Subject: Micro servo for our model aircraft range

We supply parts to builders of small electric aircraft, helicopters and cars. Our wing and tail frames are ready, and we now need our own micro RC servo to move the control surfaces. We expect to build 30,000 a year.

It runs from the receiver's 6.0 to 7.4 V. At 7.4 V we need 0.255 N·m at stall, 500 degrees a second unloaded and no more than 4.2 W. Travel is 60 degrees each way. The pushrod hooks into a 1.2 mm hole 8.5 mm from the output axis and pulls with up to 2 kg in short spells. Free play at the arm must stay under 2 degrees. If the signal is lost, the servo holds its position.

The frame has a 22.3 x 11.4 mm cut-out, and the servo drops in from above. The output axis lies 5.2 mm from the cut-out's centre, toward the receiver. The frames take 2 mm screws in two patterns: pairs 6 mm apart, with 26 mm between the ends, or single screws 28 mm apart. Pushrods line up with an arm whose top face is 13.0 mm above the mounting face. There is 18 mm of depth below that face, 16 mm above it, and 35 mm of length. Mass is at most 12 g without the lead.

Our customers already own arms for the 25-tooth, 3.9 mm micro spline with an M2 screw, and these must fit. The lead leaves low at the receiver end, is at least 150 mm long and ends in the usual three-pole plug for 0.64 mm pins at 2.54 mm pitch. A 10 N tug must not reach its connections. The servo sits dry inside the model.

We are a moulder and assembler of small mechanical parts. Our finest gear hob is 0.3 module. Assembly is by hand, so parts should go in straight from above or below.

---

Heights are measured from the servo's base, and the output axis is the centre.

**What the pushrod and the cut-out ask for**

1. **Loads.** Stall torque at the 8.5 mm hole makes 0.255 / 0.0085 = 30 N. The 2 kg working pull is 20 N, or 0.17 N·m, two thirds of stall. I size for strength at 30 N and treat 20 N as the working load for short spells.

2. **Width governs.** The body is 11.0 mm wide and 21.8 mm long. Every gear has to fit between two side walls in that width.

**Motor and gears in an 11 mm body**

3. **The motor stands upright beside the output.** It is a bought three-pole brushed motor, 9 x 8 x 10 mm, giving 2.55 mN·m at stall and 14,300 rpm. Laid across the body, its can, nose and pinion take 10 + 0.6 + 1.4 = 12 mm, more than the cut-out. Laid lengthwise, it needs a crown gear to turn the corner. Upright, every shaft is parallel and the gears drop in along one line.

4. **Four spur stages, 148:1.** Three stages would need 5.3:1 each. With a 10-tooth pinion at 0.3 module, the last wheel would then be 53 x 0.3 = 15.9 mm across. Four stages keep every wheel within 9.6 mm over its tips:

| Stage | Module | Teeth | Centres |
|---|---|---|---|
| 1 | 0.2 | 9:41 | 5.0 mm |
| 2 | 0.2 | 13:47 | 6.0 mm |
| 3 | 0.25 | 12:36 | 6.0 mm |
| 4 | 0.3 | 10:30 | 6.0 mm |

5. **Two axes carry the slow gears.** Strung out in a row, the centres add up to 23 mm, longer than the cut-out. So the first and third gears run on a 1 mm pin, and the second idles on the output shaft. Overlapping wheels stand 0.35 mm apart, more than any end play.

6. **Torque and speed.** At about 93% a mesh the train passes 75%, so the output gets 2.55 x 148 x 0.75 = 283 mN·m before losses in the bridge and lead. I expect about 270. The motor's free speed gives 14,300 / 148.2 = 96.5 rpm, or 579 degrees a second before friction.

7. **Steel gears, moulded from powder.** The last mesh carries 0.255 / 0.0045 = 57 N along the pitch circle, 60 N along the line of action. On a tooth 2.3 mm wide at 0.3 module that is roughly 250 MPa in bending, far beyond acetal. The gears are 42CrMo4, hardened to 48 HRC. Most teeth are finer than the 0.3 module hob, so the four steel gears are metal injection moulded. The motor pinion sees only about 3 N and is parted off brass pinion wire.

**An output shaft that takes the pushrod's side pull**

8. **Ball bearing above, bush below.** The pull acts above the case, so the upper support is loaded most. Levers about the bush give 30 x 14.5 / 8.6 + 60 x 5.0 / 8.6 = 86 N in the worst direction. A 4 x 7 x 2 mm ball bearing has a static rating of 115 N. The bronze bush in the deck sees about 46 N, or 46 / (1.4 x 2.8) = 12 MPa.

9. **The sensor sits on the output itself.** On a separate shaft, the play of its drive would be read as movement. A hollow-shaft potentiometer hangs under the deck, and its rotor is 0.02 mm tight on the D-shaped lower end of the shaft. Its 210 degree track outlasts the mechanical stops at 90 degrees each way.

10. **The horn** is moulded PA6, 20 mm over the long arms. At stall, the arm where its root fillet ends sees 30 x 4.55 / 3.04 = 45 MPa. At the 20 N working pull it sees 30 MPa. Moist PA6 yields not far above 45 MPa, so stall is for moments only.

**Three cases that hold the gear centres**

11. **Split above and below a deck.** A two-part case would need a loose plate for bush, pin and motor, and its fits would add to the gear centres. Instead, the middle case has a deck with all three seats moulded in. Gears go in from above; motor, sensor and board from below. Lips on the deck centre the top case with 0.02 mm of play a side. All cases are PA6-GF30.

12. **Three screws and two hooks.** Two 12 mm screws run from the bottom case into the top case at the lead end. One 3.5 mm screw holds the top case at the motor end. The hooks hold the bottom case on while the servo is turned over for its gears, and go on holding its motor end, where it has no screw.

**Power, signal and lead**

13. **One board, 17.6 x 9 x 0.6 mm,** lies under motor and sensor. Their tags and legs solder straight into it, so neither needs wires. It carries the controller, H-bridge and regulator. The bridge is to be a type that measures the motor's current and holds it to what the controller sets, 0.55 A at most; the model still has a 1.8 A bridge and 0.57 A at stall. The controller holds the last position when the signal stops.

14. **The lead is soldered, then clamped.** The screws close a tongue of the middle case on an anvil in the bottom case, leaving 0.8 mm for 1.0 mm cores. The faces slope at 30 degrees. Silicone over the joints stops the cores from flexing there.

**Making**

- Top, middle and bottom cases: injection moulded, seats to size. The bottom case needs one slide, for its hook barbs.
- Horn: injection moulded.
- First, second and third gears: metal injection moulded, reamed, hardened, oiled.
- Output gear: metal injection moulded, tapped, hardened, its three journals ground in one holding.
- Output bush: turned phosphor bronze, knurled and reamed.
- Motor pinion: sawn from pinion wire and reamed.
- Motor insulator and two labels: die-cut polyester.
- Board: etched and reflowed in a panel.
- Bought: motor, potentiometer, ball bearing, gear pin, screws, lead and plug, grease, silicone.

**Assembly**

1. Press bush and gear pin into the deck.
2. Press the pinion onto the motor, then motor and centred sensor in from below. Lay the insulator over the tags.
3. Solder the lead to the loose board, pour the silicone and let it cure.
4. Fit the board, solder it on its open underside and program it.
5. Lay the lead in its slot and snap on the bottom case.
6. Turn over. Grease and drop in the first, second and third gears, then the output gear, its stop toward the lead end.
7. Press the bearing into the top case, slide both over shaft and pin, and drive the three screws.
8. Calibrate sensor and current limit, stick on the labels, fit horn and screw.

For service, remove the horn, lift the side label off the seam and take out the screws. The shaft slips in the bearing, so the top case lifts off the gears.

**Check against the brief**

- Stall torque 0.255 N·m: about 0.27 expected, but 91% a mesh would give only 0.25; to be tested, and a shortfall needs a higher ratio.
- Speed 500 degrees a second: 579 before friction; to be tested.
- Supply 6.0 to 7.4 V: 4.0 to 8.4 V is intended; not shown until bridge and regulator are chosen.
- Power 4.2 W: left to itself, the motor would take 7.4 V x 0.57 A = 4.2 W at stall, and the electronics up to 0.07 W more, just over the limit on paper. So the bridge must hold the motor to 0.55 A, which isn't in the model yet: that makes 7.4 x 0.55 + 0.07 = 4.14 W, and still 283 x 0.55 / 0.57 = 273 mN·m at the output; to be tested.
- Travel 60 degrees each way: met; stops at 90.
- Pull of 2 kg at 8.5 mm: 57 N on the bearing, half its 115 N. The arm's 30 MPa is below yield but repeats, so its fatigue life has to be worked out, and the arm thickened if that is too short; the motor's heating in short spells is to be tested.
- Play under 2 degrees: about 1.4 estimated with the seats in place. At the far edges of their zones the last mesh adds 2 x 0.11 x tan 20° / 4.5, or 1.0 degree, so the worst servo misses. The zones must be narrowed, and the play then tested.
- Cut-out 22.3 x 11.4 mm: met, 21.9 x 11.05 mm with screw columns and side label.
- Depth, height, length: met, at 15.7 of 18 mm, 14.0 of 16 mm to the top of the horn screw, and 31.8 of 35 mm.
- Axis position, screw patterns, arm height, spline and plug: met, at 5.2 mm, 6 x 26 and 28 mm, 28.7 - 15.7 = 13.0 mm, 25 teeth on 3.9 mm, and three poles at 2.54 mm.
- Mass 12 g without lead: budget 10 g, perhaps 10.7 with the plug; to be weighed.
- Lead of 150 mm, leaving low: met, 180 mm, about 2 mm above the base. The 10 N tug: to be tested.
- Holding on lost signal: to be tested.
- Dry use: met; there are no seals.
- Hob limit and straight assembly: met; only the labels go on from other directions.

A weak spot I don't accept:

- The 0.55 A limit alone doesn't protect the motor against a lasting stall, so a jammed surface can overheat the servo and burn someone. The controller is therefore to lower the bridge's limit to what the motor can bear, never to nothing, once it has driven hard for too long. How soon and how far have to come from a heating test before release, and a surface overloaded for longer will give way. Until both figures are set, the model doesn't have this protection.

Weak spots still open:
- The horn's innermost hole, at 4.5 mm, would load the bearing to about 131 N at stall, above its rating. It is not for full torque, so it must come out of both long arms. The 5.5 mm holes must go too: they reach 113 N, and 120 N at the expected 0.27 N·m.
- The 9.6 mm wheel leaves side walls only 0.53 mm thick beside the output. A flow study must show that they fill.
- With the seats held to a 0.11 mm position zone, an estimated 4% of a lot may run rough in the third mesh. That is 1,200 servos a year, one more reason for narrower zones.

design.py (build123d, millimetres) builds the pieces and their assembly, and ends with product, the parts list, where each made piece names the folder of its shop programs. Its other words: bodies: what moves as one, the first standing still; joins: how the copies of a body hold; joints: a tree, each at 0 in the pose drawn; flexible: thin and springy; couples: gears, screws, belts and cables; cables: drawn only; order: each copy with the way it comes from, and how far; show: about six seconds of the product at work; stands: false if it is held, hung or bolted down; mounted: what a wall, door or bench holds; in_place: wound, tied or threaded where it sits; yearly: how many are made in a year; spec: the ratings, loads, sizes and flows of such a product; drives: what moves each axis; tools: tool points with their payload; tolerances: datums, sizes and fits that matter, by piece. Part 1 of 2:

FILE: design.py
"""Micro RC servo: three moulded cases, four metal gear stages, one ball bearing, a three-pole motor, a potentiometer and a board."""

from math import acos, cos, hypot, pi, radians, sin, tan

from build123d import *


# Body. The output axis is z; the lead end is toward -y.
WIDTH, LENGTH, HEIGHT = 11.0, 21.8, 21.9
LEAD_END = -5.7
MOTOR_END = LEAD_END + LENGTH
MIDDLE = LEAD_END + LENGTH / 2
CORNER_R, EDGE_R = 1.0, 0.3
WALL, DRAFT = 0.8, 0.5
LEAD_IN, EDGE_BREAK = 0.3, 0.15
DECK_Z = 13.8
SEAM_HIGH, SEAM_LOW, STEP_Y, STEP_RUN, STEP_GAP = 8.6, 6.7, 7.4, 0.3, 0.15

# Top case
TAB_SPAN, TAB_Z, TAB_T, TAB_R = 31.8, 15.7, 2.0, 1.0
TAB_TOP = TAB_Z + TAB_T
TAB_HOLE, PAIR_PITCH, PAIR_SPAN, SINGLE_SPAN = 2.1, 6.0, 26.0, 28.0
SLOPE_FOOT = 13.2
SLOPE_HEAD = SLOPE_FOOT - (HEIGHT - TAB_TOP)
BOSS_D, BOSS_TOP_D, BOSS_SHOULDER, BOSS_TOP = 9.4, 8.0, 23.3, 23.9
SHAFT_HOLE = 5.0
PIN_Y, PIN_BOSS_D, PIN_BOSS_TOP = 6.0, 3.0, 24.5
POST_D, POST_WEB, POST_TOP, POST_X, POST_Y = 1.7, 1.3, 18.9, 4.5, -4.8
PIP_D, PIP_H, PIP_X = 0.9, 0.15, 3.3
GEAR_ROOM_R, GEAR_ROOM_W, BULKHEAD_Y = 4.95, 9.5, 12.6
LUG_Z, LUG_LONG, LUG_R = 19.95, 3.0, 3.5  # stop lugs, 90 degrees each side of neutral

# Case screws
SCREW_HEAD_D, SCREW_HEAD_H = 1.8, 0.5
SCREW_D, SCREW_PITCH = 1.0, 0.25
SCREW_CLEAR, SCREW_PILOT = 1.1, 0.85
CORNER_X, CORNER_Y, COLUMN_R, EAR_Z = 4.4, -4.7, 1.1, 5.4
TOP_SCREW_Y, COUNTERBORE_D, COUNTERBORE_Z = 14.5, 2.7, 17.0
LONG_SCREW, SHORT_SCREW = 12.0, 3.5
NUT_BOSS, NUT_BOSS_TOP = (3.2, 2.0), 16.1
CORNERS = [(side * CORNER_X, CORNER_Y) for side in (1, -1)]
SCREW_INSET = 0.15  # the long screws stand inboard of their columns' centres, to leave a wall that fills
SCREWS = [(side * (CORNER_X - SCREW_INSET), CORNER_Y + SCREW_INSET) for side in (1, -1)]

# Middle and bottom cases
TONGUE_W, TONGUE_Z, TONGUE_GAP = 4.0, 2.8, 0.1
SLIT_H, SLIT_DEEP = 0.3, 0.4
SCOOP_X, SCOOP_Y, SCOOP_R = 3.3, -3.6, 1.0
BASE_CORNER_R, BASE_CORNER_Z = 1.8, 4.5  # the motor-end corners are rounder below this height
LEAD_BEVEL, MOTOR_BEVEL, BEVEL_R = (4.8, 2.8), (1.3, 1.9), 1.0
DECK_UNDER = DECK_Z - WALL
LIP_T, LIP_H, PLAY, PILOT_PLAY = 0.8, 0.7, 0.1, 0.02
SPIGOT_Y, SPIGOT_LONG, SPIGOT_Z = 7.2, 2.2, 5.5  # two blades of the middle case line up the bottom case's sides
HOOK_W, HOOK_T, HOOK_X, HOOK_Y, HOOK_GAP = 0.85, 0.8, 4.1, 14.8, 0.1  # two snap hooks hold the bottom case's motor end
BARB, BARB_H, BARB_Z, BARB_SLOPE, BARB_ROOM = 0.45, 1.2, 12.4, 3, 0.15  # the barbs are square but for their draft, have room past their ledges, and are freed through the deck
HOOKS = [(side * HOOK_X, HOOK_Y) for side in (1, -1)]
TONGUE_T, ANVIL_Y, ANVIL_Z, CLAMP_GAP, CLAMP_SLOPE = 1.7, -4.3, 2.4, 0.8, 30  # the long screws clamp the lead between tongue and anvil
PROP_D, PROP_X, PROP_Y, PROP_FOOT = 1.3, 3.3, -2.75, 1.7
STACK_ROOM = 0.15  # over the ledges and posts, so that the bottom case seats on its seam
RIB_R, CRUSH = 0.4, 0.03  # crush ribs grip the motor and the potentiometer
PUSH_FIT, INNER_R = 0.02, 0.25

# Gear train, 148 : 1: module, pinion teeth, wheel teeth, profile shift (plus on the pinion, minus on the wheel)
STAGES = [(0.2, 9, 41, 0.4), (0.2, 13, 47, 0.5), (0.25, 12, 36, 0.5), (0.3, 10, 30, 0.35)]
IDLER = 1  # the second gear idles on the output shaft; the first and third run on the pin
PRESSURE_ANGLE, PINION_ADDENDUM, DEDENDUM = 20, 0.9, 1.25  # the pinions' tips are shortened to keep a land of 0.4 module
PINION_DEDENDUM = 1.4  # the pinions' round roots lie deeper, clear of the wheels' tips
BACKLASH = 0.05  # comes off the wheels
WHEEL_T = [0.5, 0.75, 1.2, 2.3]  # the first, second, third and output wheels
PAD_H, WHEEL_GAP = 0.15, 0.35  # the gap between overlapping wheels is more than any end play
WHEEL_Z = [DECK_Z + PAD_H + sum(WHEEL_T[:k]) + k * WHEEL_GAP for k in range(4)]
END_PLAY, PIN_END_PLAY, THRUST_HUB_H = 0.1, 0.15, 0.1  # of the second gear and of the output; of the two gears on the pin
GEAR_TOP = [WHEEL_Z[2], WHEEL_Z[3] - END_PLAY, WHEEL_Z[3] + WHEEL_T[3] + 0.3]
PIN_HUB_Z = GEAR_TOP[2] + PIN_END_PLAY
GEAR_BORE, BORE_LEAD_IN, PINION_PRESS = [1.02, 1.8, 1.02], 0.2, 0.01
RECESS_FROM, RECESS_TO, WEB_T = 2.1, 3.4, 0.7  # the two thick wheels are cored out from below
MOTOR_Y = PIN_Y + STAGES[0][0] * (STAGES[0][1] + STAGES[0][2]) / 2
MOTOR_PINION_Z, MOTOR_PINION_H = 13.8, 1.4
PIN_D, PIN_LONG, PIN_Z, PIN_HUB_D = 1.0, 12.0, 11.2, 2.2
PIN_ROOM = 0.65  # over the pin's end, for the longest standard dowel
SEAT_POSITION, BORE_POSITION = 0.11, 0.04  # tolerance zones of the shafts' moulded seats, and of the gears' bores to their teeth
PIN_BAND, SEAT_BAND, BEARING_BAND, BORE_BAND = 0.03, 0.035, 0.045, 0.02  # on the diameter: either way on the seats, over on the bores
GREASE_D, GREASE_H, GREASE_Y = 2.0, 0.6, -2.9

# Output shaft: it runs in the ball bearing and in a bush in the deck, which also takes its downward thrust
BEARING_BORE, BEARING_D, BEARING_W, BEARING_Z = 4.0, 7.0, 2.0, 21.2  # MR74 ball bearing
BUSH_BORE, BUSH_SEAT, BUSH_Z, BUSH_BOSS_D, COLLAR_D, COLLAR_NEST = 1.4, 2.4, 12.2, 4.2, 3.2, 0.2
SHOULDER_R = 0.05
BUSH_D, BUSH_TOP = BUSH_SEAT + PUSH_FIT, WHEEL_Z[1] + COLLAR_NEST
SLIP_FIT, RUNNING_FIT = 0.01, 0.02
SEAT_D, AXLE_D, JOURNAL_D = BEARING_BORE - SLIP_FIT, GEAR_BORE[1] - RUNNING_FIT, BUSH_BORE - RUNNING_FIT
HUB_D, HUB_TOP, SPLINE_Z, SHAFT_TOP = 4.8, BEARING_Z - END_PLAY, 24.3, 27.3
SPLINE_D, SPLINE_TEETH, SPLINE_ANGLE = 3.9, 25, 30  # 25-tooth 3.9 mm micro servo spline
SPLINE_MODULE = SPLINE_D / (SPLINE_TEETH + 2)
THREAD_D, THREAD_PITCH, THREAD_DEPTH, TAP_DRILL_DEPTH = 2.0, 0.4, 4.5, 5.5
KEY_FLAT, KEY_Z = 0.35, 10.2  # one flat, this far from the axis, turns the potentiometer
STOP_W, STOP_TOP, STOP_TIP = 1.0, 20.9, 4.7

# Horn
HORN_TOP, HORN_T, HORN_HUB_D, HORN_HUB_Z = 28.7, 1.2, 7.0, 24.5
HORN_LONG, HORN_SHORT, ARM_W, ARM_ROOT_R = 20.0, 18.0, 3.9, 2.0
LINK_HOLE, LONG_HOLES, SHORT_HOLES = 1.2, (4.5, 6.5, 8.5), (5.5, 7.5)
RING_D, RING_BORE, RING_H, HEAD_SEAT_Z = 5.4, 4.4, 0.5, 28.5
HORN_TURN, HORN_EDGE_R = -4.5, 0.15
HORN_HEAD_D, HORN_HEAD_H, HORN_SCREW = 4.2, 1.2, 5.0

# Motor, sensor and board
MOTOR_D, MOTOR_FLATS, MOTOR_LONG, MOTOR_SHAFT, NOSE_D, NOSE_H = 9.0, 8.0, 10.0, 0.8, 3.6, 0.6
TAG_X, TAG_OUT, TAG_HOLE, END_HUB_D, HUB_HOLE = 3.1, 0.4, 1.0, 2.0, 2.2
POT_W, POT_FRONT, POT_BACK, POT_T, POT_SHAFT = 9.0, -3.8, 4.6, 3.0, 2.6
WIPER_D, WIPER_T, WIPER_Z, WIPER_FLOAT = 5.6, 0.5, 10.9, 0.1
NOSE_SEAT, BEARING_SEAT = NOSE_D - PUSH_FIT, BEARING_D - PUSH_FIT
MOTOR_RIB_X, POT_RIB_Y = 1.1, (0.6, 3.4)
LEG_PITCH, LEG_Y, LEG_HOLE = 2.0, 4.2, 0.8
INSULATOR_T, INSULATOR_RIM = 0.2, 0.1
BOARD_W, BOARD_FROM, BOARD_TO, BOARD_T, BOARD_CORNER, BOARD_NOSE = 9.0, -2.6, 15.0, 0.6, 2.2, 2.1
BOARD_TOP = DECK_UNDER - MOTOR_LONG - INSULATOR_T
BOARD_Z = BOARD_TOP - BOARD_T
LEDGE_Y, LEDGE = (0.5, 6.0, 11.0), 0.45
BULK_AT, BULK_RELIEF = (2.0, 0.65), (2.8, 2.0, 0.25)  # the bulk capacitor, and the relief in the floor under it
PAD_Y, PAD_PITCH, PAD_HOLE = -1.2, 1.5, 0.6
BEAD_W, BEAD_LONG, BEAD_H = 4.8, 2.8, 1.6

# Lead, plug and labels
WIRE_D = 1.0
LEAD_WAY = [  # the middle core: x, y, z, heading, dip, twist
    (0, -4.5, 2.75, -90, CLAMP_SLOPE, 0), (-0.6, -7.5, 1.5, -117, 15, 0), (-3.8, -11.9, 0.6, -127, 1, 0), (-11, -33, 0.5, -90, 0, 0), (19, -62, 0.5, 0, 0, 0),
    (42, -56, 1.5, 30, 0, 45), (54, -39, 1.7, 90, 0, 90), (48, -28, 1.5, 145, 0, 135), (32, -25, 0.5, 180, 0, 180)]
PLUG_PITCH, PLUG_LONG, PLUG_W, PLUG_T = 2.54, 14.0, 7.9, 2.6  # three-pole servo plug for 0.64 square pins
PLUG_RIB, CONTACT_W, CONTACT_END, CRIMP_Y = 1.3, 1.5, 13.2, 3.0
PLUG_AT = (10.0, -25.0)
LABEL_T = 0.05
ID_LABEL, TYPE_LABEL = (10.3, 7.0, 1.0), (9.6, 5.4, 0.5)  # length, height, corner radius
ID_LABEL_AT = (0.9, 13.0)

ON_FLOOR = (Align.CENTER, Align.CENTER, Align.MIN)
HANGING = (Align.CENTER, Align.CENTER, Align.MAX)


def level(z):
    return Plane.XY.offset(z)


def polar(radius, angle):
    return radius * cos(angle), radius * sin(angle)


def top_edges(part):
    return part.edges().group_by(Axis.Z)[-1]


def body_outline(corner=CORNER_R):
    """The plan of the three cases: round corners at the motor end, screw columns at the lead end."""
    with BuildSketch() as plan:
        with Locations((0, MIDDLE)):
            Rectangle(WIDTH, LENGTH)
        fillet(plan.vertices().group_by(Axis.Y)[-1], corner)
        with Locations(*[(x + (COLUMN_R if x > 0 else -COLUMN_R), y - COLUMN_R) for x, y in CORNERS]):
            Rectangle(2 * COLUMN_R, 2 * COLUMN_R, mode=Mode.SUBTRACT)
        with Locations(*CORNERS):
            Circle(COLUMN_R)
    return plan.sketch


def drafted(plan, start, end, radius=0.0):
    """A prism on the plan that narrows by the mould's draft from z = start to z = end, where its edge may be rounded."""
    with BuildPart() as prism:
        with BuildSketch(level(start)):
            add(plan)
        extrude(amount=end - start)
        walls = [f for f in prism.faces() if abs(f.normal_at().Z) < 0.5]
        draft(walls, Plane((0, 0, start), z_dir=(0, 0, end - start)), DRAFT)
        if radius:
            fillet(prism.edges().group_by(Axis.Z)[-1 if end > start else 0], radius)
    return prism.part


def across(*points):
    """A side profile (y, z), drawn right through the body's width."""
    with BuildPart() as slab:
        with BuildSketch(Plane.YZ):
            Polygon(*points, align=None)
        extrude(amount=2 * WIDTH, both=True)
    return slab.part


def below_seam(gap=0.0):
    """All that lies under the stepped seam between the middle and bottom cases."""
    return across((-LENGTH, -HEIGHT), (2 * LENGTH, -HEIGHT), (2 * LENGTH, SEAM_LOW), (STEP_Y - gap, SEAM_LOW), (STEP_Y - STEP_RUN - gap, SEAM_HIGH), (-LENGTH, SEAM_HIGH))


def bore(d, mouth, end, lead_in=LEAD_IN):
    """A core pin from z = mouth to z = end, with a chamfer at the mouth."""
    way = 1 if end > mouth else -1
    with BuildPart() as pin:
        with BuildSketch(Plane.XZ):
            Polygon((0, mouth), (d / 2 + lead_in, mouth), *([(d / 2, mouth + way * lead_in)] if lead_in else []), (d / 2, end), (0, end), align=None)
        revolve(axis=Axis.Z)
    return pin.part


def end_chamfer(radius, z, way, size):
    """The ring that chamfers an outer edge, or the ends of teeth, on a face at z that looks up (way = 1) or down (way = -1)."""
    with BuildPart() as ring:
        with BuildSketch(Plane.XZ):
            Polygon((radius - 2 * size, z + way * size), (radius + size, z + way * size), (radius + size, z - 2 * way * size), align=None)
        revolve(axis=Axis.Z)
    return ring.part


def crush_rib(foot):
    """A round rib that hangs from the deck and ends in a lead-in."""
    with BuildPart() as rib:
        with BuildSketch(Plane.XZ):
            Polygon((0, foot), (0.1, foot), (RIB_R, foot + 1), (RIB_R, DECK_Z), (0, DECK_Z), align=None)
        revolve(axis=Axis.Z)
    return rib.part


def teeth(module, count, shift=0.0, pressure=PRESSURE_ANGLE, thinner=0.0, addendum=1.0, dedendum=DEDENDUM, round_root=True):
    """The outline of an involute gear with a tooth on +x. Its roots are one full round; a spline's are flat."""
    pitch_r, angle, step = module * count / 2, radians(pressure), 2 * pi / count
    base_r = pitch_r * cos(angle)
    tip_r, root_r = pitch_r + module * (addendum + shift), pitch_r - module * (dedendum - shift)
    at_base = (module * (pi / 2 + 2 * shift * tan(angle)) - thinner) / (2 * pitch_r) + tan(angle) - angle
    foot_r = root_r * tan(pi / 4 + (step / 2 - at_base) / 2) if round_root else root_r
    low = max(base_r, foot_r)
    flank = [(r, at_base - tan(acos(base_r / r)) + acos(base_r / r)) for r in (low, (low + tip_r) / 2, tip_r)]
    foot, crest = flank[0][1], flank[-1][1]
    with BuildSketch() as outline:
        with BuildLine():
            for middle in [k * step for k in range(count)]:
                for side in (-1, 1):
                    ThreePointArc(*[polar(r, middle + side * half) for r, half in flank])
                ThreePointArc(*[polar(tip_r, middle + a) for a in (-crest, 0, crest)])
                ThreePointArc(polar(low, middle + foot), polar(root_r, middle + step / 2), polar(low, middle + step - foot))
        make_face()
    return outline.sketch


def pinion_outline(stage):
    module, count, _, shift = STAGES[stage]
    return teeth(module, count, shift, addendum=PINION_ADDENDUM, dedendum=PINION_DEDENDUM)


def wheel_outline(stage):
    module, _, count, shift = STAGES[stage]
    return teeth(module, count, -shift, thinner=BACKLASH)


def motor_outline(gap=0.0):
    with BuildSketch() as plan:
        Circle(MOTOR_D / 2 + gap)
        Rectangle(2 * MOTOR_D, MOTOR_FLATS + 2 * gap, mode=Mode.INTERSECT)
        fillet(plan.vertices().filter_by(lambda v: abs(v.Y) > 1), 0.6 + gap)
    return plan.sketch


def gear_room_outline(gap=0.0):
    """The top case's inside at the deck."""
    with BuildSketch() as plan:
        Circle(GEAR_ROOM_R - gap)
        Rectangle(GEAR_ROOM_W - 2 * gap, BULKHEAD_Y - gap, align=(Align.CENTER, Align.MIN))
        fillet(plan.vertices().filter_by(lambda v: v.Y > PLAY), CORNER_R - gap)
    return plan.sketch


def slit(z, depth):
    """The narrow gap between the screw columns, under a seam of the lead-end wall."""
    with BuildPart() as gap:
        with BuildSketch(level(z)):
            with Locations((0, LEAD_END)):
                Rectangle(2 * CORNER_X, 2 * depth)
            with Locations(*CORNERS):
                Circle(COLUMN_R + PLAY, mode=Mode.SUBTRACT)
        extrude(amount=-SLIT_H)
    return gap.part


def top_skin():
    """The outside of the top case above the mounting plane."""
    with BuildPart() as skin:
        # Both mounting tabs
        with BuildSketch(mode=Mode.PRIVATE) as plan:
            with Locations((0, MIDDLE)):
                RectangleRounded(WIDTH, TAB_SPAN, TAB_R)
        add(drafted(plan.sketch, TAB_Z, TAB_TOP, EDGE_R))
        # Gear tower: round at the lead end, sloping at the motor end
        with BuildSketch(mode=Mode.PRIVATE) as plan:
            Circle(-LEAD_END)
            Rectangle(2 * WIDTH, MOTOR_END, align=(Align.CENTER, Align.MIN))
            Rectangle(WIDTH, 2 * LENGTH, mode=Mode.INTERSECT)
            fillet(plan.vertices().group_by(Axis.Y)[0], 2 * EDGE_R)
        with BuildPart():
            add(drafted(plan.sketch, TAB_Z, HEIGHT))
            add(across((SLOPE_HEAD - 1, HEIGHT + 1), (SLOPE_FOOT + TAB_T, TAB_Z), (LENGTH, TAB_Z), (LENGTH, HEIGHT + 1)), mode=Mode.SUBTRACT)
            rim = edges().filter_by(lambda e: e.center().Z > HEIGHT - PLAY and e.center().Y < SLOPE_HEAD - PLAY)
            fillet(rim + edges().filter_by(lambda e: e.center().Z > TAB_TOP and e.center().Y > SLOPE_HEAD + PLAY), EDGE_R)
        # Bearing boss
        with BuildSketch(Plane.XZ) as section:
            Polygon((0, HEIGHT), (BOSS_D / 2, HEIGHT), (BOSS_D / 2 - 0.02, BOSS_SHOULDER), (BOSS_TOP_D / 2, BOSS_TOP), (0, BOSS_TOP), align=None)
            fillet(section.vertices().filter_by(lambda v: v.X > 1 and v.Y > HEIGHT + 0.1), EDGE_R)
        revolve(axis=Axis.Z)
        fillet(skin.edges().filter_by(GeomType.CIRCLE).filter_by(lambda e: abs(e.radius - BOSS_D / 2) < 0.001), EDGE_R)
        # Boss over the gear pin, the pip beside it, and the posts over the long screws
        with BuildPart():
            with Locations((PIP_X, PIN_Y, HEIGHT)):
                Cone(PIP_D / 2, PIP_D / 2 - PIP_H, PIP_H, align=ON_FLOOR)
            fillet(edges().sort_by(Axis.Z)[-1], PIP_H)
        with BuildPart():
            with Locations((0, PIN_Y, HEIGHT - WALL)):
                Cylinder(PIN_BOSS_D / 2, PIN_BOSS_TOP - HEIGHT + WALL, align=ON_FLOOR)
            fillet(edges().sort_by(Axis.Z)[-1], EDGE_R)
        with BuildPart():
            with BuildSketch(level(TAB_TOP - WALL)) as posts:
                for x in (POST_X, -POST_X):
                    with Locations((x, POST_Y)):
                        Circle(POST_D / 2)
                    SlotCenterPoint((0.88 * x, 0.88 * POST_Y), (x, POST_Y), POST_WEB)
                fillet(posts.vertices().filter_by(lambda v: 0.7 < hypot(abs(v.X) - POST_X, v.Y - POST_Y) < 1 and hypot(v.X, v.Y) < hypot(POST_X, POST_Y)), 0.6)
            extrude(amount=POST_TOP - TAB_TOP + WALL)
            fillet(edges().group_by(Axis.Z)[-1], EDGE_R)
    return skin.part


def top_openings():
    """Mounting holes and the top screw's counterbore."""
    with BuildPart() as pins:
        with Locations((0, MIDDLE, TAB_Z)):
            with GridLocations(PAIR_PITCH, PAIR_SPAN, 2, 2):
                Cylinder(TAB_HOLE / 2, 2 * TAB_T, align=ON_FLOOR)
            with GridLocations(0, SINGLE_SPAN, 1, 2):
                Cylinder(TAB_HOLE / 2, 2 * TAB_T, align=ON_FLOOR)
        with Locations((0, TOP_SCREW_Y, COUNTERBORE_Z)):
            Cylinder(COUNTERBORE_D / 2, TAB_T, align=ON_FLOOR)
    return pins.part


def top_room():
    """The gear room and the seats in the top case."""
    roof, slope = HEIGHT - WALL, SLOPE_FOOT + TAB_TOP - WALL * 2**0.5
    with BuildPart() as room:
        add(drafted(gear_room_outline(), DECK_Z, roof, INNER_R))
        add(across((slope - roof, roof), (slope - NUT_BOSS_TOP, NUT_BOSS_TOP), (LENGTH, NUT_BOSS_TOP), (LENGTH, roof)), mode=Mode.SUBTRACT)
        # A bulkhead shuts the gear room off from the bay of the screw boss and the hooks' windows
        with BuildSketch(level(DECK_Z)):
            with Locations((0, TOP_SCREW_Y)):
                SlotOverall(WIDTH - 2 * WALL, NUT_BOSS[1] - 2 * EDGE_R)
                SlotOverall(*[size + 2 * PLAY for size in NUT_BOSS])
        extrude(amount=NUT_BOSS_TOP - DECK_Z)
        add(bore(BEARING_SEAT, roof, BEARING_Z + BEARING_W))
        add(bore(SHAFT_HOLE, roof, BOSS_TOP, lead_in=0))
        # Stop lugs and the pin's hub hang from the roof
        with Locations((LUG_R, STOP_W / 2, LUG_Z), (-LUG_R - TAB_T, STOP_W / 2, LUG_Z)):
            Box(TAB_T, LUG_LONG, TAB_T, align=Align.MIN, mode=Mode.SUBTRACT)
        with Locations((0, PIN_Y, PIN_HUB_Z)):
            Cylinder(PIN_BOSS_D / 2, TAB_T, align=ON_FLOOR, mode=Mode.SUBTRACT)
        # The pin's seat and the screw holes
        with Locations((0, PIN_Y)):
            add(bore(PIN_D, PIN_HUB_Z, PIN_Z + PIN_LONG + PIN_ROOM))
        with Locations((0, TOP_SCREW_Y)):
            add(bore(SCREW_CLEAR, NUT_BOSS_TOP, COUNTERBORE_Z, lead_in=0))
        with Locations(*SCREWS):
            add(bore(SCREW_PILOT, DECK_Z, EAR_Z + LONG_SCREW + 0.6, EDGE_BREAK))
    return room.part


def make_top_case():
    with BuildPart() as case:
        add(top_skin())
        add(drafted(body_outline(), TAB_Z, DECK_Z))
        add(top_openings(), mode=Mode.SUBTRACT)
        add(top_room(), mode=Mode.SUBTRACT)
    return case.part


def barb_height(out):
    """The height of a barb's sloping underside, this far out from the hook's arm."""
    return BARB_Z + out * tan(radians(BARB_SLOPE))


def clamp_height(y, gap=0.0):
    """The height at y of the anvil's sloping face, or of the jaw that stands the gap above it."""
    return ANVIL_Z + (y - ANVIL_Y) * tan(radians(CLAMP_SLOPE)) + gap / cos(radians(CLAMP_SLOPE))


def middle_skin():
    """The middle case as a solid: wall, deck, what stands on the deck, and the three shaft seats."""
    with BuildPart() as skin:
        add(drafted(body_outline(), SEAM_LOW, DECK_Z))
        add(below_seam(), mode=Mode.SUBTRACT)
        add(slit(DECK_Z, SLIT_DEEP), mode=Mode.SUBTRACT)
        # Lips centre the top case on the output axis and clock it, clear of the first wheel and the motor's pinion
        with BuildPart():
            with BuildSketch(level(DECK_Z)):
                add(gear_room_outline(PILOT_PLAY))
            extrude(amount=LIP_H)
            chamfer(edges().group_by(Axis.Z)[-1], LEAD_IN)
            with BuildSketch(level(DECK_Z)):
                add(gear_room_outline(PILOT_PLAY + LIP_T))
                with Locations((0, PIN_Y)):
                    Rectangle(WIDTH, 2 * GEAR_ROOM_R)
                with Locations((0, BULKHEAD_Y)):
                    Rectangle(NOSE_D + 2 * WALL, NOSE_D)
            extrude(amount=LIP_H, mode=Mode.SUBTRACT)
        # Boss for the top screw, and the first gear's thrust pad
        with BuildSketch(level(DECK_Z)):
            with Locations((0, TOP_SCREW_Y)):
                SlotOverall(*NUT_BOSS)
        extrude(amount=NUT_BOSS_TOP - DECK_Z)
        chamfer(top_edges(skin), LEAD_IN)
        with Locations((0, TOP_SCREW_Y)):
            add(bore(SCREW_PILOT, NUT_BOSS_TOP, DECK_UNDER, EDGE_BREAK), mode=Mode.SUBTRACT)
        with Locations((0, PIN_Y, DECK_Z)):
            Cylinder(PIN_HUB_D / 2, PAD_H, align=ON_FLOOR)
        # Seats of the bush, the pin and the motor's nose
        add(bore(BUSH_SEAT, DECK_Z, BUSH_Z, EDGE_BREAK), mode=Mode.SUBTRACT)
        with Locations((0, PIN_Y)):
            add(bore(PIN_D, WHEEL_Z[0], PIN_Z), mode=Mode.SUBTRACT)
        with Locations((0, MOTOR_Y)):
            add(bore(NOSE_SEAT, DECK_Z, DECK_UNDER + EDGE_BREAK, lead_in=0), mode=Mode.SUBTRACT)
        # Windows in the deck end on the hooks' sloping ledges
        back, front, top = HOOK_Y - HOOK_T - BARB, HOOK_Y + BARB + PLAY, DECK_Z + LIP_H
        with BuildPart(mode=Mode.SUBTRACT):
            with Locations(*HOOKS):
                Box(HOOK_W + 2 * HOOK_GAP, LENGTH, top, align=ON_FLOOR)
            with Locations((0, 0, -BARB_ROOM)):
                add(across((back, BARB_Z), (HOOK_Y, BARB_Z), (front, barb_height(front - HOOK_Y)), (front, top), (back, top)), mode=Mode.INTERSECT)
    return skin.part


def middle_room():
    """Pockets and holes that open downward in the middle case."""
    spread = (DECK_UNDER - SEAM_LOW) * tan(radians(DRAFT))
    partition = MOTOR_Y - MOTOR_FLATS / 2 - PLAY - spread - WALL
    rib_off = RIB_R - CRUSH
    with BuildPart() as room:
        # The potentiometer's pocket; the tongue's thick root runs up its front wall
        with BuildSketch(mode=Mode.PRIVATE) as plan:
            with Locations((0, (LEAD_END + WALL + partition) / 2)):
                Rectangle(POT_W + 2 * (PLAY + spread), partition - LEAD_END - WALL)
            with Locations(*SCREWS):
                Circle(SCREW_CLEAR / 2 + WALL, mode=Mode.SUBTRACT)
            with Locations((0, LEAD_END)):
                Rectangle(TONGUE_W, 2 * TONGUE_T, mode=Mode.SUBTRACT)
            fillet(plan.vertices(), EDGE_R)
        add(drafted(plan.sketch, SEAM_LOW, DECK_UNDER, EDGE_BREAK))
        with Locations((0, PIN_Y, PIN_Z - WALL)):
            Cylinder(PIN_HUB_D / 2 + 0.1, DECK_Z - PIN_Z + WALL, align=ON_FLOOR, mode=Mode.SUBTRACT)
        with Locations(*[(side * (POT_W / 2 + rib_off), y) for side in (1, -1) for y in POT_RIB_Y]):
            add(crush_rib(SEAM_HIGH + LEAD_IN), mode=Mode.SUBTRACT)
        # The bush's boss is the potentiometer's pilot
        with BuildPart(mode=Mode.SUBTRACT):
            with Locations((0, 0, BUSH_Z)):
                Cylinder(BUSH_BOSS_D / 2, DECK_Z - BUSH_Z, align=ON_FLOOR)
            chamfer(edges().sort_by(Axis.Z)[0], LEAD_IN)
        # The motor's pocket, with square corners for the hooks, and six ribs along the can
        with BuildSketch(mode=Mode.PRIVATE) as plan:
            add(motor_outline(PLAY + spread))
            Rectangle(MOTOR_D + 2 * (PLAY + spread), HOOK_Y - MOTOR_Y + PLAY + spread, align=(Align.CENTER, Align.MIN))
        with Locations((0, MOTOR_Y)):
            add(drafted(plan.sketch, SEAM_LOW, DECK_UNDER, INNER_R))
            add(bore(NOSE_SEAT, DECK_UNDER, DECK_Z, EDGE_BREAK))
            for side in (1, -1):
                with Locations((side * (MOTOR_D / 2 + rib_off), 0), (side * MOTOR_RIB_X, MOTOR_FLATS / 2 + rib_off)):
                    add(crush_rib(SEAM_LOW + LEAD_IN), mode=Mode.SUBTRACT)
                with Locations((side * MOTOR_RIB_X, -MOTOR_FLATS / 2 - rib_off)):
                    add(crush_rib(SEAM_HIGH + LEAD_IN), mode=Mode.SUBTRACT)
        with Locations(*SCREWS):
            add(bore(SCREW_CLEAR, SEAM_HIGH, DECK_Z, lead_in=0))
    return room.part


def make_middle_case():
    with BuildPart() as case:
        add(middle_skin())
        add(middle_room(), mode=Mode.SUBTRACT)
        # The tongue comes down on the lead; its sloping underside is the clamp's jaw
        with BuildSketch(mode=Mode.PRIVATE) as plan:
            with Locations((0, LEAD_END + TONGUE_T / 2 + 0.01)):
                Rectangle(TONGUE_W, TONGUE_T - 0.02)
            fillet(plan.vertices().group_by(Axis.Y)[-1], EDGE_R)
        with BuildPart():
            add(drafted(plan.sketch, SEAM_HIGH, TONGUE_Z))
            add(across((LEAD_END, 0), (0, 0), *[(y, clamp_height(y, CLAMP_GAP)) for y in (0, LEAD_END)]), mode=Mode.SUBTRACT)
        # Two blades stand inside the bottom case's side walls, behind the step in the seam
        with BuildSketch(mode=Mode.PRIVATE) as plan:
            with Locations((0, SPIGOT_Y)):
                with GridLocations(WIDTH - 3 * WALL - 2 * PILOT_PLAY, 0, 2, 1):
                    RectangleRounded(WALL, SPIGOT_LONG, EDGE_R + PLAY / 2)
        for blade in plan.faces():
            add(drafted(blade, SEAM_HIGH, SPIGOT_Z, EDGE_R))
    return case.part


def base_profile(wall=0.0):
    """The side view of the base, with its two bevels."""
    with BuildPart() as slab:
        with BuildSketch(Plane.YZ) as side:
            (lead_run, lead_rise), (motor_run, motor_rise) = LEAD_BEVEL, MOTOR_BEVEL
            Polygon((LEAD_END + lead_run, 0), (MOTOR_END - motor_run, 0), (MOTOR_END + 2 * motor_run, 3 * motor_rise), (MOTOR_END + 2 * motor_run, HEIGHT), (LEAD_END - lead_run, HEIGHT), (LEAD_END - lead_run, 2 * lead_rise), align=None)
            fillet(side.vertices().group_by(Axis.Y)[0], BEVEL_R + 0.2)
            if wall:
                offset(amount=-wall)
        extrude(amount=WIDTH, both=True)
    return slab.part


def scoop(side, wall=0.0):
    """The plan of the recess for a long screw's head."""
    with BuildSketch() as plan:
        with Locations((side * (SCOOP_X + WIDTH / 2), SCOOP_Y - WIDTH / 2)):
            RectangleRounded(WIDTH + 2 * wall, WIDTH + 2 * wall, SCOOP_R + wall)
    return plan.sketch


def bottom_skin():
    """The bottom case as a solid."""
    with BuildPart() as skin:
        with BuildSketch(mode=Mode.PRIVATE) as plan:
            add(body_outline(BASE_CORNER_R))
            add([scoop(side) for side in (1, -1)], mode=Mode.SUBTRACT)
            fillet(plan.vertices().filter_by(lambda v: v.Y < LEAD_END + 0.01 or abs(v.X) > WIDTH / 2 - 0.01 and v.Y < 0), EDGE_R + 0.1)
        add(drafted(plan.sketch, SEAM_HIGH, -1))
        add(base_profile(), mode=Mode.INTERSECT)
        fillet(skin.edges().filter_by(lambda e: e.bounding_box().max.Z < LEAD_BEVEL[1] + 0.1), INNER_R)
        # The ears for the long screws, and the full corners at the motor end
        with BuildPart():
            add(drafted(body_outline(), SEAM_HIGH, BASE_CORNER_Z))
            add(across((-LENGTH, 0), (0, 0), (0, EAR_Z), (-LENGTH, EAR_Z)), mode=Mode.SUBTRACT)
    return skin.part


def bottom_room():
    """The inside of the bottom case, with the slot for tongue and lead."""
    with BuildPart() as room:
        with BuildSketch(mode=Mode.PRIVATE) as plan:
            with Locations((0, MIDDLE)):
                Rectangle(WIDTH - 2 * WALL, LENGTH - 2 * WALL)
            add([scoop(side, WALL) for side in (1, -1)], mode=Mode.SUBTRACT)
            with Locations(*[(x + (WALL if x > 0 else -WALL), y - HOOK_T - HOOK_GAP) for x, y in HOOKS]):
                Rectangle(HOOK_W + 2 * (WALL + HOOK_GAP), 2 * WALL, align=(Align.CENTER, Align.MIN), mode=Mode.SUBTRACT)
            fillet(plan.vertices().filter_by(lambda v: v.Y > 0), EDGE_R)
        add(drafted(plan.sketch, SEAM_HIGH, 0))
        add(base_profile(WALL), mode=Mode.INTERSECT)
        fillet(room.edges().filter_by(lambda e: e.bounding_box().max.Z < BOARD_Z and abs(e.center().X) > BOARD_W / 2 and e.length > LENGTH / 2), INNER_R)
        # Ledges stand just under the board's edges, and through it keep the motor in its ribs
        with Locations(*[(side * BOARD_W / 2, y, BOARD_Z - STACK_ROOM) for side in (1, -1) for y in LEDGE_Y]):
            Box(2 * LEDGE, WALL, BOARD_Z, align=HANGING, mode=Mode.SUBTRACT)
        # The floor is relieved under the bulk capacitor
        with BuildSketch(level(WALL)):
            with Locations(BULK_AT):
                RectangleRounded(*BULK_RELIEF[:2], EDGE_R)
        extrude(amount=-BULK_RELIEF[2])
        with BuildSketch(mode=Mode.PRIVATE) as plan:
            with Locations((0, LEAD_END)):
                Rectangle(TONGUE_W + 2 * TONGUE_GAP, 2 * (TONGUE_T + WALL))
        # The slot ends on the clamp's anvil
        with BuildPart():
            add(drafted(plan.sketch, SEAM_HIGH, 0))
            add(across((ANVIL_Y, -1), (0, -1), (0, clamp_height(0)), (ANVIL_Y, ANVIL_Z)), mode=Mode.SUBTRACT)
        add(slit(SEAM_HIGH, WALL))
        with Locations(*SCREWS):
            add(bore(SCREW_CLEAR, SEAM_HIGH, EAR_Z, lead_in=0))
    return room.part


def make_bottom_case():
    with BuildPart() as case:
        add(bottom_skin())
        add(below_seam(STEP_GAP), mode=Mode.INTERSECT)
        add(bottom_room(), mode=Mode.SUBTRACT)
        # Two hooks snap into the middle case at the motor end
        back, tip = HOOK_Y - HOOK_T, BARB_Z + BARB_H
        with BuildSketch(mode=Mode.PRIVATE) as plan:
            Rectangle(HOOK_W, 2 * HOOK_T)
        with BuildPart():
            with Locations(*HOOKS):
                add(drafted(plan.sketch, SEAM_LOW, tip))
            add(across((back, SEAM_LOW), (HOOK_Y, SEAM_LOW), (HOOK_Y, BARB_Z), (HOOK_Y + BARB, barb_height(BARB)), (HOOK_Y + BARB, barb_height(BARB) + EDGE_BREAK), (HOOK_Y - 0.1, tip), (back, tip)), mode=Mode.INTERSECT)
        # Two posts keep the potentiometer on its pilot, and locate on the screw columns so that the hooks stay engaged
        for x in (PROP_X, -PROP_X):
            with BuildSketch(mode=Mode.PRIVATE) as plan:
                with Locations((x, PROP_Y)):
                    Circle(PROP_D / 2)
            add(drafted(plan.sketch, PROP_FOOT, DECK_UNDER - POT_T - STACK_ROOM, EDGE_BREAK))
    return case.part


def horn_socket():
    """The spline socket in a horn's hub."""
    with BuildPart() as socket:
        with BuildSketch(level(HORN_HUB_Z)):
            add(teeth(SPLINE_MODULE, SPLINE_TEETH, pressure=SPLINE_ANGLE, addendum=1.05, dedendum=0.5, round_root=False))
        extrude(amount=SHAFT_TOP - HORN_HUB_Z)
        with Locations((0, 0, HORN_HUB_Z)):
            Cone(SPLINE_D / 2 + EDGE_R, SPLINE_D / 2 - EDGE_R, 2 * EDGE_R, align=ON_FLOOR)
    return socket.part


def make_horn():
    with BuildPart() as horn:
        with BuildSketch(level(HORN_TOP - HORN_T)) as arms:
            SlotOverall(HORN_LONG, ARM_W)
            SlotOverall(HORN_SHORT, ARM_W, rotation=90)
            fillet(arms.vertices().sort_by_distance((0, 0, 0))[:4], ARM_ROOT_R)
            with Locations(*[(side * r, 0) for side in (1, -1) for r in LONG_HOLES], *[(0, side * r) for side in (1, -1) for r in SHORT_HOLES]):
                Circle(LINK_HOLE / 2, mode=Mode.SUBTRACT)
        extrude(amount=HORN_T)
        fillet(horn.faces().sort_by(Axis.Z)[-1].outer_wire().edges(), HORN_EDGE_R)
        with Locations((0, 0, HORN_HUB_Z)):
            Cylinder(HORN_HUB_D / 2, HORN_TOP - HORN_T - HORN_HUB_Z, align=ON_FLOOR)
        # Ring round the screw's head, and the index pip
        with Locations((0, 0, HORN_TOP)):
            Cylinder(RING_D / 2, RING_H, align=ON_FLOOR)
        with Locations((0, 0, HEAD_SEAT_Z)):
            Cylinder(RING_BORE / 2, HORN_T, align=ON_FLOOR, mode=Mode.SUBTRACT)
        fillet(top_edges(horn), HORN_EDGE_R)
        with Locations((0, 0, HORN_TOP)):
            with PolarLocations(RING_D / 2 + 0.1, 1, start_angle=-45):
                Box(0.6, 0.5, RING_H / 2, align=ON_FLOOR)
        with Locations((0, 0, SHAFT_TOP)):
            Cylinder(THREAD_D / 2 + 0.1, HORN_TOP - SHAFT_TOP, align=ON_FLOOR, mode=Mode.SUBTRACT)
        add(horn_socket(), mode=Mode.SUBTRACT)
    return horn.part


def recess(z, depth):
    """The ring that is cored out of a thick wheel's underside."""
    with BuildPart() as ring:
        with BuildSketch(Plane.XZ) as section:
            Polygon((RECESS_FROM, z), (RECESS_TO, z), (RECESS_TO - 0.1, z + depth), (RECESS_FROM + 0.1, z + depth), align=None)
            fillet(section.vertices().group_by(Axis.Y)[-1], 0.2)
        revolve(axis=Axis.Z)
    return ring.part


def geared_wheel(stage):
    """A stage's wheel on z = 0; the ends of its teeth are chamfered below, to drop into mesh."""
    module, _, count, shift = STAGES[stage]
    with BuildPart() as wheel:
        with BuildSketch():
            add(wheel_outline(stage))
        extrude(amount=WHEEL_T[stage])
        add(end_chamfer(module * (count / 2 + 1 - shift), 0, -1, module / 2), mode=Mode.SUBTRACT)
        if WHEEL_T[stage] > 1.5 * WEB_T:
            add(recess(0, min(WHEEL_T[stage] - WEB_T, WHEEL_T[stage] / 2)), mode=Mode.SUBTRACT)
    return wheel.part


def make_compound_gear(stage):
    """The wheel of one stage and the pinion of the next in one piece, with a plain thrust hub on top."""
    module, count, _, shift = STAGES[stage + 1]
    thick, height = WHEEL_T[stage], GEAR_TOP[stage] - WHEEL_Z[stage]
    with BuildPart() as gear:
        add(geared_wheel(stage))
        with BuildPart():
            with BuildSketch(level(thick)):
                add(pinion_outline(stage + 1))
            extrude(amount=height - THRUST_HUB_H - thick)
            add(end_chamfer(module * (count / 2 + PINION_ADDENDUM + shift), height - THRUST_HUB_H, 1, module / 2), mode=Mode.SUBTRACT)
        with Locations((0, 0, height)):
            Cylinder(module * (count / 2 - PINION_DEDENDUM + shift) - 0.01, THRUST_HUB_H, align=HANGING)
        # The second gear nests on the bush's collar, which centres it until the output shaft comes down through it
        if stage == IDLER:
            add(bore(COLLAR_D + 2 * PLAY, 0, COLLAR_NEST, PLAY), mode=Mode.SUBTRACT)
        add(bore(GEAR_BORE[stage], *((height, 0) if stage == IDLER else (0, height)), BORE_LEAD_IN), mode=Mode.SUBTRACT)
    return gear.part


def make_motor_pinion():
    with BuildPart() as pinion:
        with BuildSketch():
            add(pinion_outline(0))
            Circle((MOTOR_SHAFT - PINION_PRESS) / 2, mode=Mode.SUBTRACT)
        extrude(amount=MOTOR_PINION_H)
    return pinion.part


def make_output_gear(stock=0.0):
    """Key, journal, thrust shoulder, the second gear's axle, last wheel, stop, bearing seat and spline in one piece."""
    wheel_z, wheel_top, seat_top = WHEEL_Z[3], WHEEL_Z[3] + WHEEL_T[3], BEARING_Z + BEARING_W
    journal_r, axle_r, seat_r, neck_r = JOURNAL_D / 2 + stock, AXLE_D / 2 + stock, SEAT_D / 2 + stock, SPLINE_D / 2 + 0.01
    with BuildPart() as gear:
        with Locations((0, 0, wheel_z)):
            add(geared_wheel(3))
        # Under the wheel: the axle with a rounded root, the shoulder that stands on the bush, and the journal with its key
        with BuildSketch(Plane.XZ) as tail:
            Polygon((0, KEY_Z), (JOURNAL_D / 2 - LEAD_IN / 2, KEY_Z), (journal_r, KEY_Z + LEAD_IN), (journal_r, BUSH_TOP - stock), (axle_r, BUSH_TOP - stock),
                    (axle_r, wheel_z), (COLLAR_D / 2, wheel_z), (COLLAR_D / 2, wheel_top), (0, wheel_top), align=None)
            fillet(tail.vertices().sort_by_distance((axle_r, wheel_z, 0))[0], BORE_LEAD_IN)
            fillet(tail.vertices().sort_by_distance((journal_r, BUSH_TOP - stock, 0))[0], SHOULDER_R)
        revolve(axis=Axis.Z)
        add(across((KEY_FLAT, KEY_Z), (JOURNAL_D, KEY_Z), (JOURNAL_D, BUSH_Z), (KEY_FLAT, BUSH_Z - PLAY)), mode=Mode.SUBTRACT)
        # Above it: hub, bearing seat and spline
        with BuildSketch(Plane.XZ):
            Polygon((0, wheel_top), (HUB_D / 2, wheel_top), (HUB_D / 2, HUB_TOP), (seat_r, HUB_TOP), (seat_r, seat_top), (neck_r, seat_top + LEAD_IN), (neck_r, SPLINE_Z), (0, SPLINE_Z), align=None)
        revolve(axis=Axis.Z)
        with BuildSketch(level(SPLINE_Z)):
            add(teeth(SPLINE_MODULE, SPLINE_TEETH, pressure=SPLINE_ANGLE, dedendum=0.7, round_root=False))
        extrude(amount=SHAFT_TOP - SPLINE_Z)
        add(end_chamfer(SPLINE_D / 2, SHAFT_TOP, 1, LEAD_IN), mode=Mode.SUBTRACT)
        # The stop that meets the lugs under the roof
        with Locations((0, 0, wheel_top)):
            Box(STOP_W, STOP_TIP, STOP_TOP - wheel_top, align=(Align.CENTER, Align.MAX, Align.MIN))
        # The horn screw's tapped hole
        with Locations((0, 0, SHAFT_TOP)):
            Cylinder(THREAD_D / 2, THREAD_DEPTH, align=HANGING, mode=Mode.SUBTRACT)
            Cylinder((THREAD_D - THREAD_PITCH) / 2, TAP_DRILL_DEPTH, align=HANGING, mode=Mode.SUBTRACT)
    return gear.part


def make_output_bush():
    """The output's lower bearing and thrust seat; its collar lies on the deck at z = 0, and the straight knurl on its seat is drawn plain."""
    foot, top = BUSH_Z - DECK_Z, BUSH_TOP - DECK_Z
    with BuildPart() as bush:
        with BuildSketch(Plane.XZ):
            Polygon((0, foot), (BUSH_D / 2 - PLAY, foot), (BUSH_D / 2, foot + LEAD_IN), (BUSH_D / 2, 0), (COLLAR_D / 2, 0), (COLLAR_D / 2, top), (0, top), align=None)
        revolve(axis=Axis.Z)
        add(bore(BUSH_BORE, top, foot, SHOULDER_R), mode=Mode.SUBTRACT)
    return bush.part


def make_grease():
    """Grease goes on every mesh, bore and thrust face; only its surplus on the deck is drawn."""
    with BuildPart() as grease:
        Cylinder(GREASE_D / 2, GREASE_H, align=ON_FLOOR)
        fillet(top_edges(grease), GREASE_H - PLAY)
    return grease.part


def make_dowel(d, length):
    with BuildPart() as pin:
        Cylinder(d / 2, length, align=ON_FLOOR)
        chamfer(pin.edges().filter_by(GeomType.CIRCLE), EDGE_BREAK)
    return pin.part


def make_bearing_ring(inside, outside):
    """One ring of the ball bearing; balls and cage are part of the outer one."""
    with BuildPart() as ring:
        with BuildSketch():
            Circle(outside / 2)
            Circle(inside / 2, mode=Mode.SUBTRACT)
        extrude(amount=BEARING_W)
        chamfer(ring.edges().filter_by(GeomType.CIRCLE), 0.08)
    return ring.part


def make_motor_can():
    """Can, magnets, end cap and tags; the front face is z = 0."""
    with BuildPart() as can:
        with BuildSketch():
            add(motor_outline())
        extrude(amount=-MOTOR_LONG)
        fillet(top_edges(can), EDGE_R)
        Cylinder(NOSE_D / 2, NOSE_H, align=ON_FLOOR)
        chamfer(top_edges(can), 0.1)
        with Locations((0, 0, -MOTOR_LONG)):
            Cylinder(END_HUB_D / 2, 0.6, align=HANGING)
            with GridLocations(2 * TAG_X, 0, 2, 1):
                Box(0.2, 0.8, INSULATOR_T + BOARD_T + TAG_OUT, align=HANGING)
        with Locations((0, 0, -0.6)):
            Cylinder(3.3, MOTOR_LONG - 1.6, align=HANGING, mode=Mode.SUBTRACT)
        with Locations((0, 0, NOSE_H)):
            Cylinder(MOTOR_SHAFT / 2 + 0.02, MOTOR_LONG + NOSE_H + 0.2, align=HANGING, mode=Mode.SUBTRACT)
    return can.part


def make_motor_rotor():
    """Shaft, three wound poles and commutator; the knurl under the pinion is drawn plain."""
    with BuildPart() as rotor:
        with Locations((0, 0, -MOTOR_LONG - 0.15)):
            Cylinder(MOTOR_SHAFT / 2, MOTOR_LONG + 0.15 + MOTOR_PINION_Z + MOTOR_PINION_H - DECK_UNDER, align=ON_FLOOR)
        with BuildSketch(level(-1.4)):
            Circle(3.1)
            Circle(2.6, mode=Mode.SUBTRACT)
            with PolarLocations(2.9, 3, start_angle=60):
                Rectangle(1.2, 0.9, mode=Mode.SUBTRACT)
            with PolarLocations(1.4, 3):
                Rectangle(2.8, 2.0)
        extrude(amount=-5.2)
        with Locations((0, 0, -0.65)):
            Cylinder(0.9, MOTOR_LONG - 1.7, align=HANGING)
    return rotor.part


def make_insulator():
    """The film between the motor's can and the board's copper."""
    with BuildPart() as film:
        with BuildSketch():
            add(motor_outline(INSULATOR_RIM))
            Circle(HUB_HOLE / 2, mode=Mode.SUBTRACT)
            with GridLocations(2 * TAG_X, 0, 2, 1):
                Circle(TAG_HOLE / 2, mode=Mode.SUBTRACT)
        extrude(amount=INSULATOR_T)
    return film.part

def make_pot_body():
    """Potentiometer with its pilot bore and three long legs; the face under the deck is z = 0."""
    with BuildPart() as body:
        with BuildSketch() as plan:
            Circle(POT_W / 2)
            Rectangle(POT_W, POT_BACK, align=(Align.CENTER, Align.MIN))
            with Locations((0, POT_FRONT)):
                Rectangle(POT_W, POT_W, align=(Align.CENTER, Align.MAX), mode=Mode.SUBTRACT)
            fillet(plan.vertices().group_by(Axis.Y)[-1], 0.6)
        extrude(amount=-POT_T)
        chamfer(top_edges(body), INNER_R)
        with Locations((0, LEG_Y, -POT_T)):
            with GridLocations(LEG_PITCH, 0, 3, 1):
                Box(1.1, 0.25, DECK_UNDER - POT_T - BOARD_TOP, align=HANGING)
                Box(0.6, 0.25, DECK_UNDER - POT_T - BOARD_Z + TAG_OUT, align=HANGING)
        Cylinder(BUSH_BOSS_D / 2 + PILOT_PLAY, DECK_UNDER - BUSH_Z + PLAY, align=HANGING, mode=Mode.SUBTRACT)
        Cylinder(POT_SHAFT / 2 + WIPER_FLOAT, POT_T, align=HANGING, mode=Mode.SUBTRACT)
        with Locations((0, 0, WIPER_Z - DECK_UNDER)):
            Cylinder(WIPER_D / 2 + 2 * WIPER_FLOAT, WIPER_T + 2 * WIPER_FLOAT, mode=Mode.SUBTRACT)
    return body.part


def make_pot_shaft():
    """The potentiometer's wiper disc and hollow shaft: it floats in the body, and its D socket is tight on the output's key."""
    top = BUSH_Z - DECK_UNDER - 2 * WIPER_FLOAT
    with BuildPart() as shaft:
        with Locations((0, 0, WIPER_Z - DECK_UNDER)):
            Cylinder(WIPER_D / 2, WIPER_T)
        with Locations((0, 0, top)):
            Cylinder(POT_SHAFT / 2, POT_T + top, align=HANGING)
        with BuildSketch(level(top)):
            Circle((JOURNAL_D - PUSH_FIT) / 2)
            with Locations((0, KEY_FLAT - PUSH_FIT / 2)):
                Rectangle(POT_SHAFT, POT_SHAFT, align=(Align.CENTER, Align.MIN), mode=Mode.SUBTRACT)
        extrude(amount=-POT_T, mode=Mode.SUBTRACT)
        with Locations((0, 0, top)):
            Cone(KEY_FLAT - PLAY, JOURNAL_D / 2 + LEAD_IN, JOURNAL_D / 2 + LEAD_IN - KEY_FLAT + PLAY, align=HANGING, mode=Mode.SUBTRACT)
    return shaft.part


def make_plug_housing():
    """Three-pole servo plug; the wires enter at y = 0, and the polarising rib is beside the signal pole."""
    with BuildPart() as plug:
        Box(PLUG_W, PLUG_LONG, PLUG_T, align=(Align.CENTER, Align.MIN, Align.MIN))
        with BuildSketch(level(PLUG_T)):
            edge, rib = -PLUG_W / 2, -PLUG_W / 2 - PLUG_RIB
            Polygon((edge, 5.8), (edge, PLUG_LONG), (rib, PLUG_LONG - PLUG_RIB), (rib, 5.8 + PLUG_RIB), align=None)
        extrude(amount=-0.9)
        with Locations((-PLUG_W / 2, 0, 0)):
            Box(PLUG_RIB, 1.6, PLUG_T, align=(Align.MAX, Align.MIN, Align.MIN))
        with GridLocations(PLUG_PITCH, 0, 3, 1):
            with Locations((0, 0, PLUG_T / 2)):
                Box(CONTACT_W + 0.3, CONTACT_END, CONTACT_W, align=(Align.CENTER, Align.MIN, Align.CENTER), mode=Mode.SUBTRACT)
                Box(0.9, PLUG_LONG, 0.9, align=(Align.CENTER, Align.MIN, Align.CENTER), mode=Mode.SUBTRACT)
            # Latch windows
            with Locations((0, 7.8, PLUG_T)):
                Box(CONTACT_W + 0.3, 1.4, PLUG_T / 2, align=HANGING, mode=Mode.SUBTRACT)
            with Locations((0.55, 6.2, PLUG_T)):
                Box(0.7, 1.8, PLUG_T / 2, align=HANGING, mode=Mode.SUBTRACT)
    return plug.part


def make_plug_contact():
    """A crimped socket contact for a 0.64 square pin."""
    with BuildPart() as contact:
        with BuildSketch(Plane.XZ.offset(-CONTACT_END)):
            Rectangle(CONTACT_W, CONTACT_W)
            Rectangle(0.64, 0.64, mode=Mode.SUBTRACT)
        extrude(amount=6.0)
        with BuildSketch(Plane.XZ.offset(-CRIMP_Y)):
            Circle(0.65)
        extrude(amount=CRIMP_Y - CONTACT_END + 6.0)
    return contact.part


def make_board():
    """The bare control board."""
    with BuildPart() as board:
        with BuildSketch() as plan:
            with Locations((0, (BOARD_FROM + BOARD_TO) / 2)):
                Rectangle(BOARD_W, BOARD_TO - BOARD_FROM)
            chamfer(plan.vertices().group_by(Axis.Y)[-1], BOARD_CORNER)
            chamfer(plan.vertices().group_by(Axis.Y)[0], BOARD_NOSE)
            with Locations((0, PAD_Y)):
                with GridLocations(PAD_PITCH, 0, 3, 1):
                    Circle(PAD_HOLE / 2, mode=Mode.SUBTRACT)
            with Locations((0, MOTOR_Y)):
                Circle(HUB_HOLE / 2, mode=Mode.SUBTRACT)
                with GridLocations(2 * TAG_X, 0, 2, 1):
                    Circle(TAG_HOLE / 2, mode=Mode.SUBTRACT)
            with Locations((0, LEG_Y)):
                with GridLocations(LEG_PITCH, 0, 3, 1):
                    Circle(LEG_HOLE / 2, mode=Mode.SUBTRACT)
        extrude(amount=BOARD_T)
    return board.part


def make_lead_bead():
    """The bead of adhesive that keeps the lead from flexing at its solder joints."""
    with BuildPart() as bead:
        Box(BEAD_W, BEAD_LONG, BEAD_H, align=(Align.CENTER, Align.MIN, Align.MIN))
        fillet(bead.edges().filter_by(lambda e: e.center().Z > 0.1), 0.6)
        with BuildSketch(Plane.XZ):
            with GridLocations(PAD_PITCH, 0, 3, 1):
                SlotOverall(2 * WIRE_D, WIRE_D, rotation=90)
        extrude(amount=PAD_Y - BOARD_FROM + WIRE_D / 2, dir=(0, 1, 0), mode=Mode.SUBTRACT)
    return bead.part


def cross_recess(span, depth, top):
    """A cross recess that opens at z = top."""
    with BuildPart() as recess:
        with BuildSketch(level(top - depth)) as plan:
            Rectangle(span, span / 3.6)
            Rectangle(span / 3.6, span)
            fillet(plan.vertices().sort_by_distance((0, 0, 0))[:4], span / 6)
        extrude(amount=depth)
        with Locations((0, 0, top)):
            Cone(span / 7, span / 2 + 0.02, depth, align=HANGING, mode=Mode.INTERSECT)
    return recess.part


def make_case_screw(length):
    with BuildPart() as screw:
        Cylinder(SCREW_HEAD_D / 2, SCREW_HEAD_H, align=ON_FLOOR)
        fillet(top_edges(screw), 0.15)
        Cylinder(SCREW_D / 2, length, align=HANGING)
        chamfer(screw.edges().sort_by(Axis.Z)[0], 0.2)
        add(cross_recess(1.4, 0.6, SCREW_HEAD_H), mode=Mode.SUBTRACT)
    return screw.part


def make_horn_screw():
    with BuildPart() as screw:
        with BuildSketch(Plane.XZ):
            with BuildLine():
                rim = (HORN_HEAD_D / 2, 0.35)
                Polyline((0, HORN_HEAD_H), (0, -HORN_SCREW), (THREAD_D / 2 - 0.2, -HORN_SCREW), (THREAD_D / 2, 0.2 - HORN_SCREW), (THREAD_D / 2, 0), (HORN_HEAD_D / 2, 0), rim)
                TangentArc((0, HORN_HEAD_H), rim, tangent=(1, 0))
            make_face()
        revolve(axis=Axis.Z)
        add(cross_recess(2.6, 1.4, HORN_HEAD_H), mode=Mode.SUBTRACT)
    return screw.part


def make_label(size):
    with BuildPart() as label:
        with BuildSketch():
            RectangleRounded(*size)
        extrude(amount=LABEL_T)
    return label.part


def meshing(stage, wheel_angle, toward_pinion):
    """The angle at which a stage's pinion meshes with its wheel, which has a tooth at wheel_angle."""
    _, pinion, wheel, _ = STAGES[stage]
    return toward_pinion + 180 + (toward_pinion - wheel_angle) * wheel / pinion + 180 / pinion


def wire_way(pole):
    """One core of the 180 mm lead, from its plated hole to its contact; pole is -1 for signal, 0 for plus, 1 for ground."""
    way = [["case", [pole * PAD_PITCH, y, BOARD_TOP + WIRE_D / 2], [0, -1, 0]] for y in (PAD_Y, BOARD_FROM)]
    for x, y, z, heading, dip, twist in LEAD_WAY:
        heading, dip, twist = radians(heading), radians(dip), radians(twist)
        left = pole * WIRE_D * cos(twist)
        way.append(["case", [x - left * sin(heading), y + left * cos(heading), z + pole * WIRE_D * sin(twist)], [cos(heading) * cos(dip), sin(heading) * cos(dip), -sin(dip)]])
    return way + [["case", [PLUG_AT[0] - depth, PLUG_AT[1] + pole * PLUG_PITCH, PLUG_T / 2], [-1, 0, 0]] for depth in (-1, CRIMP_Y)]
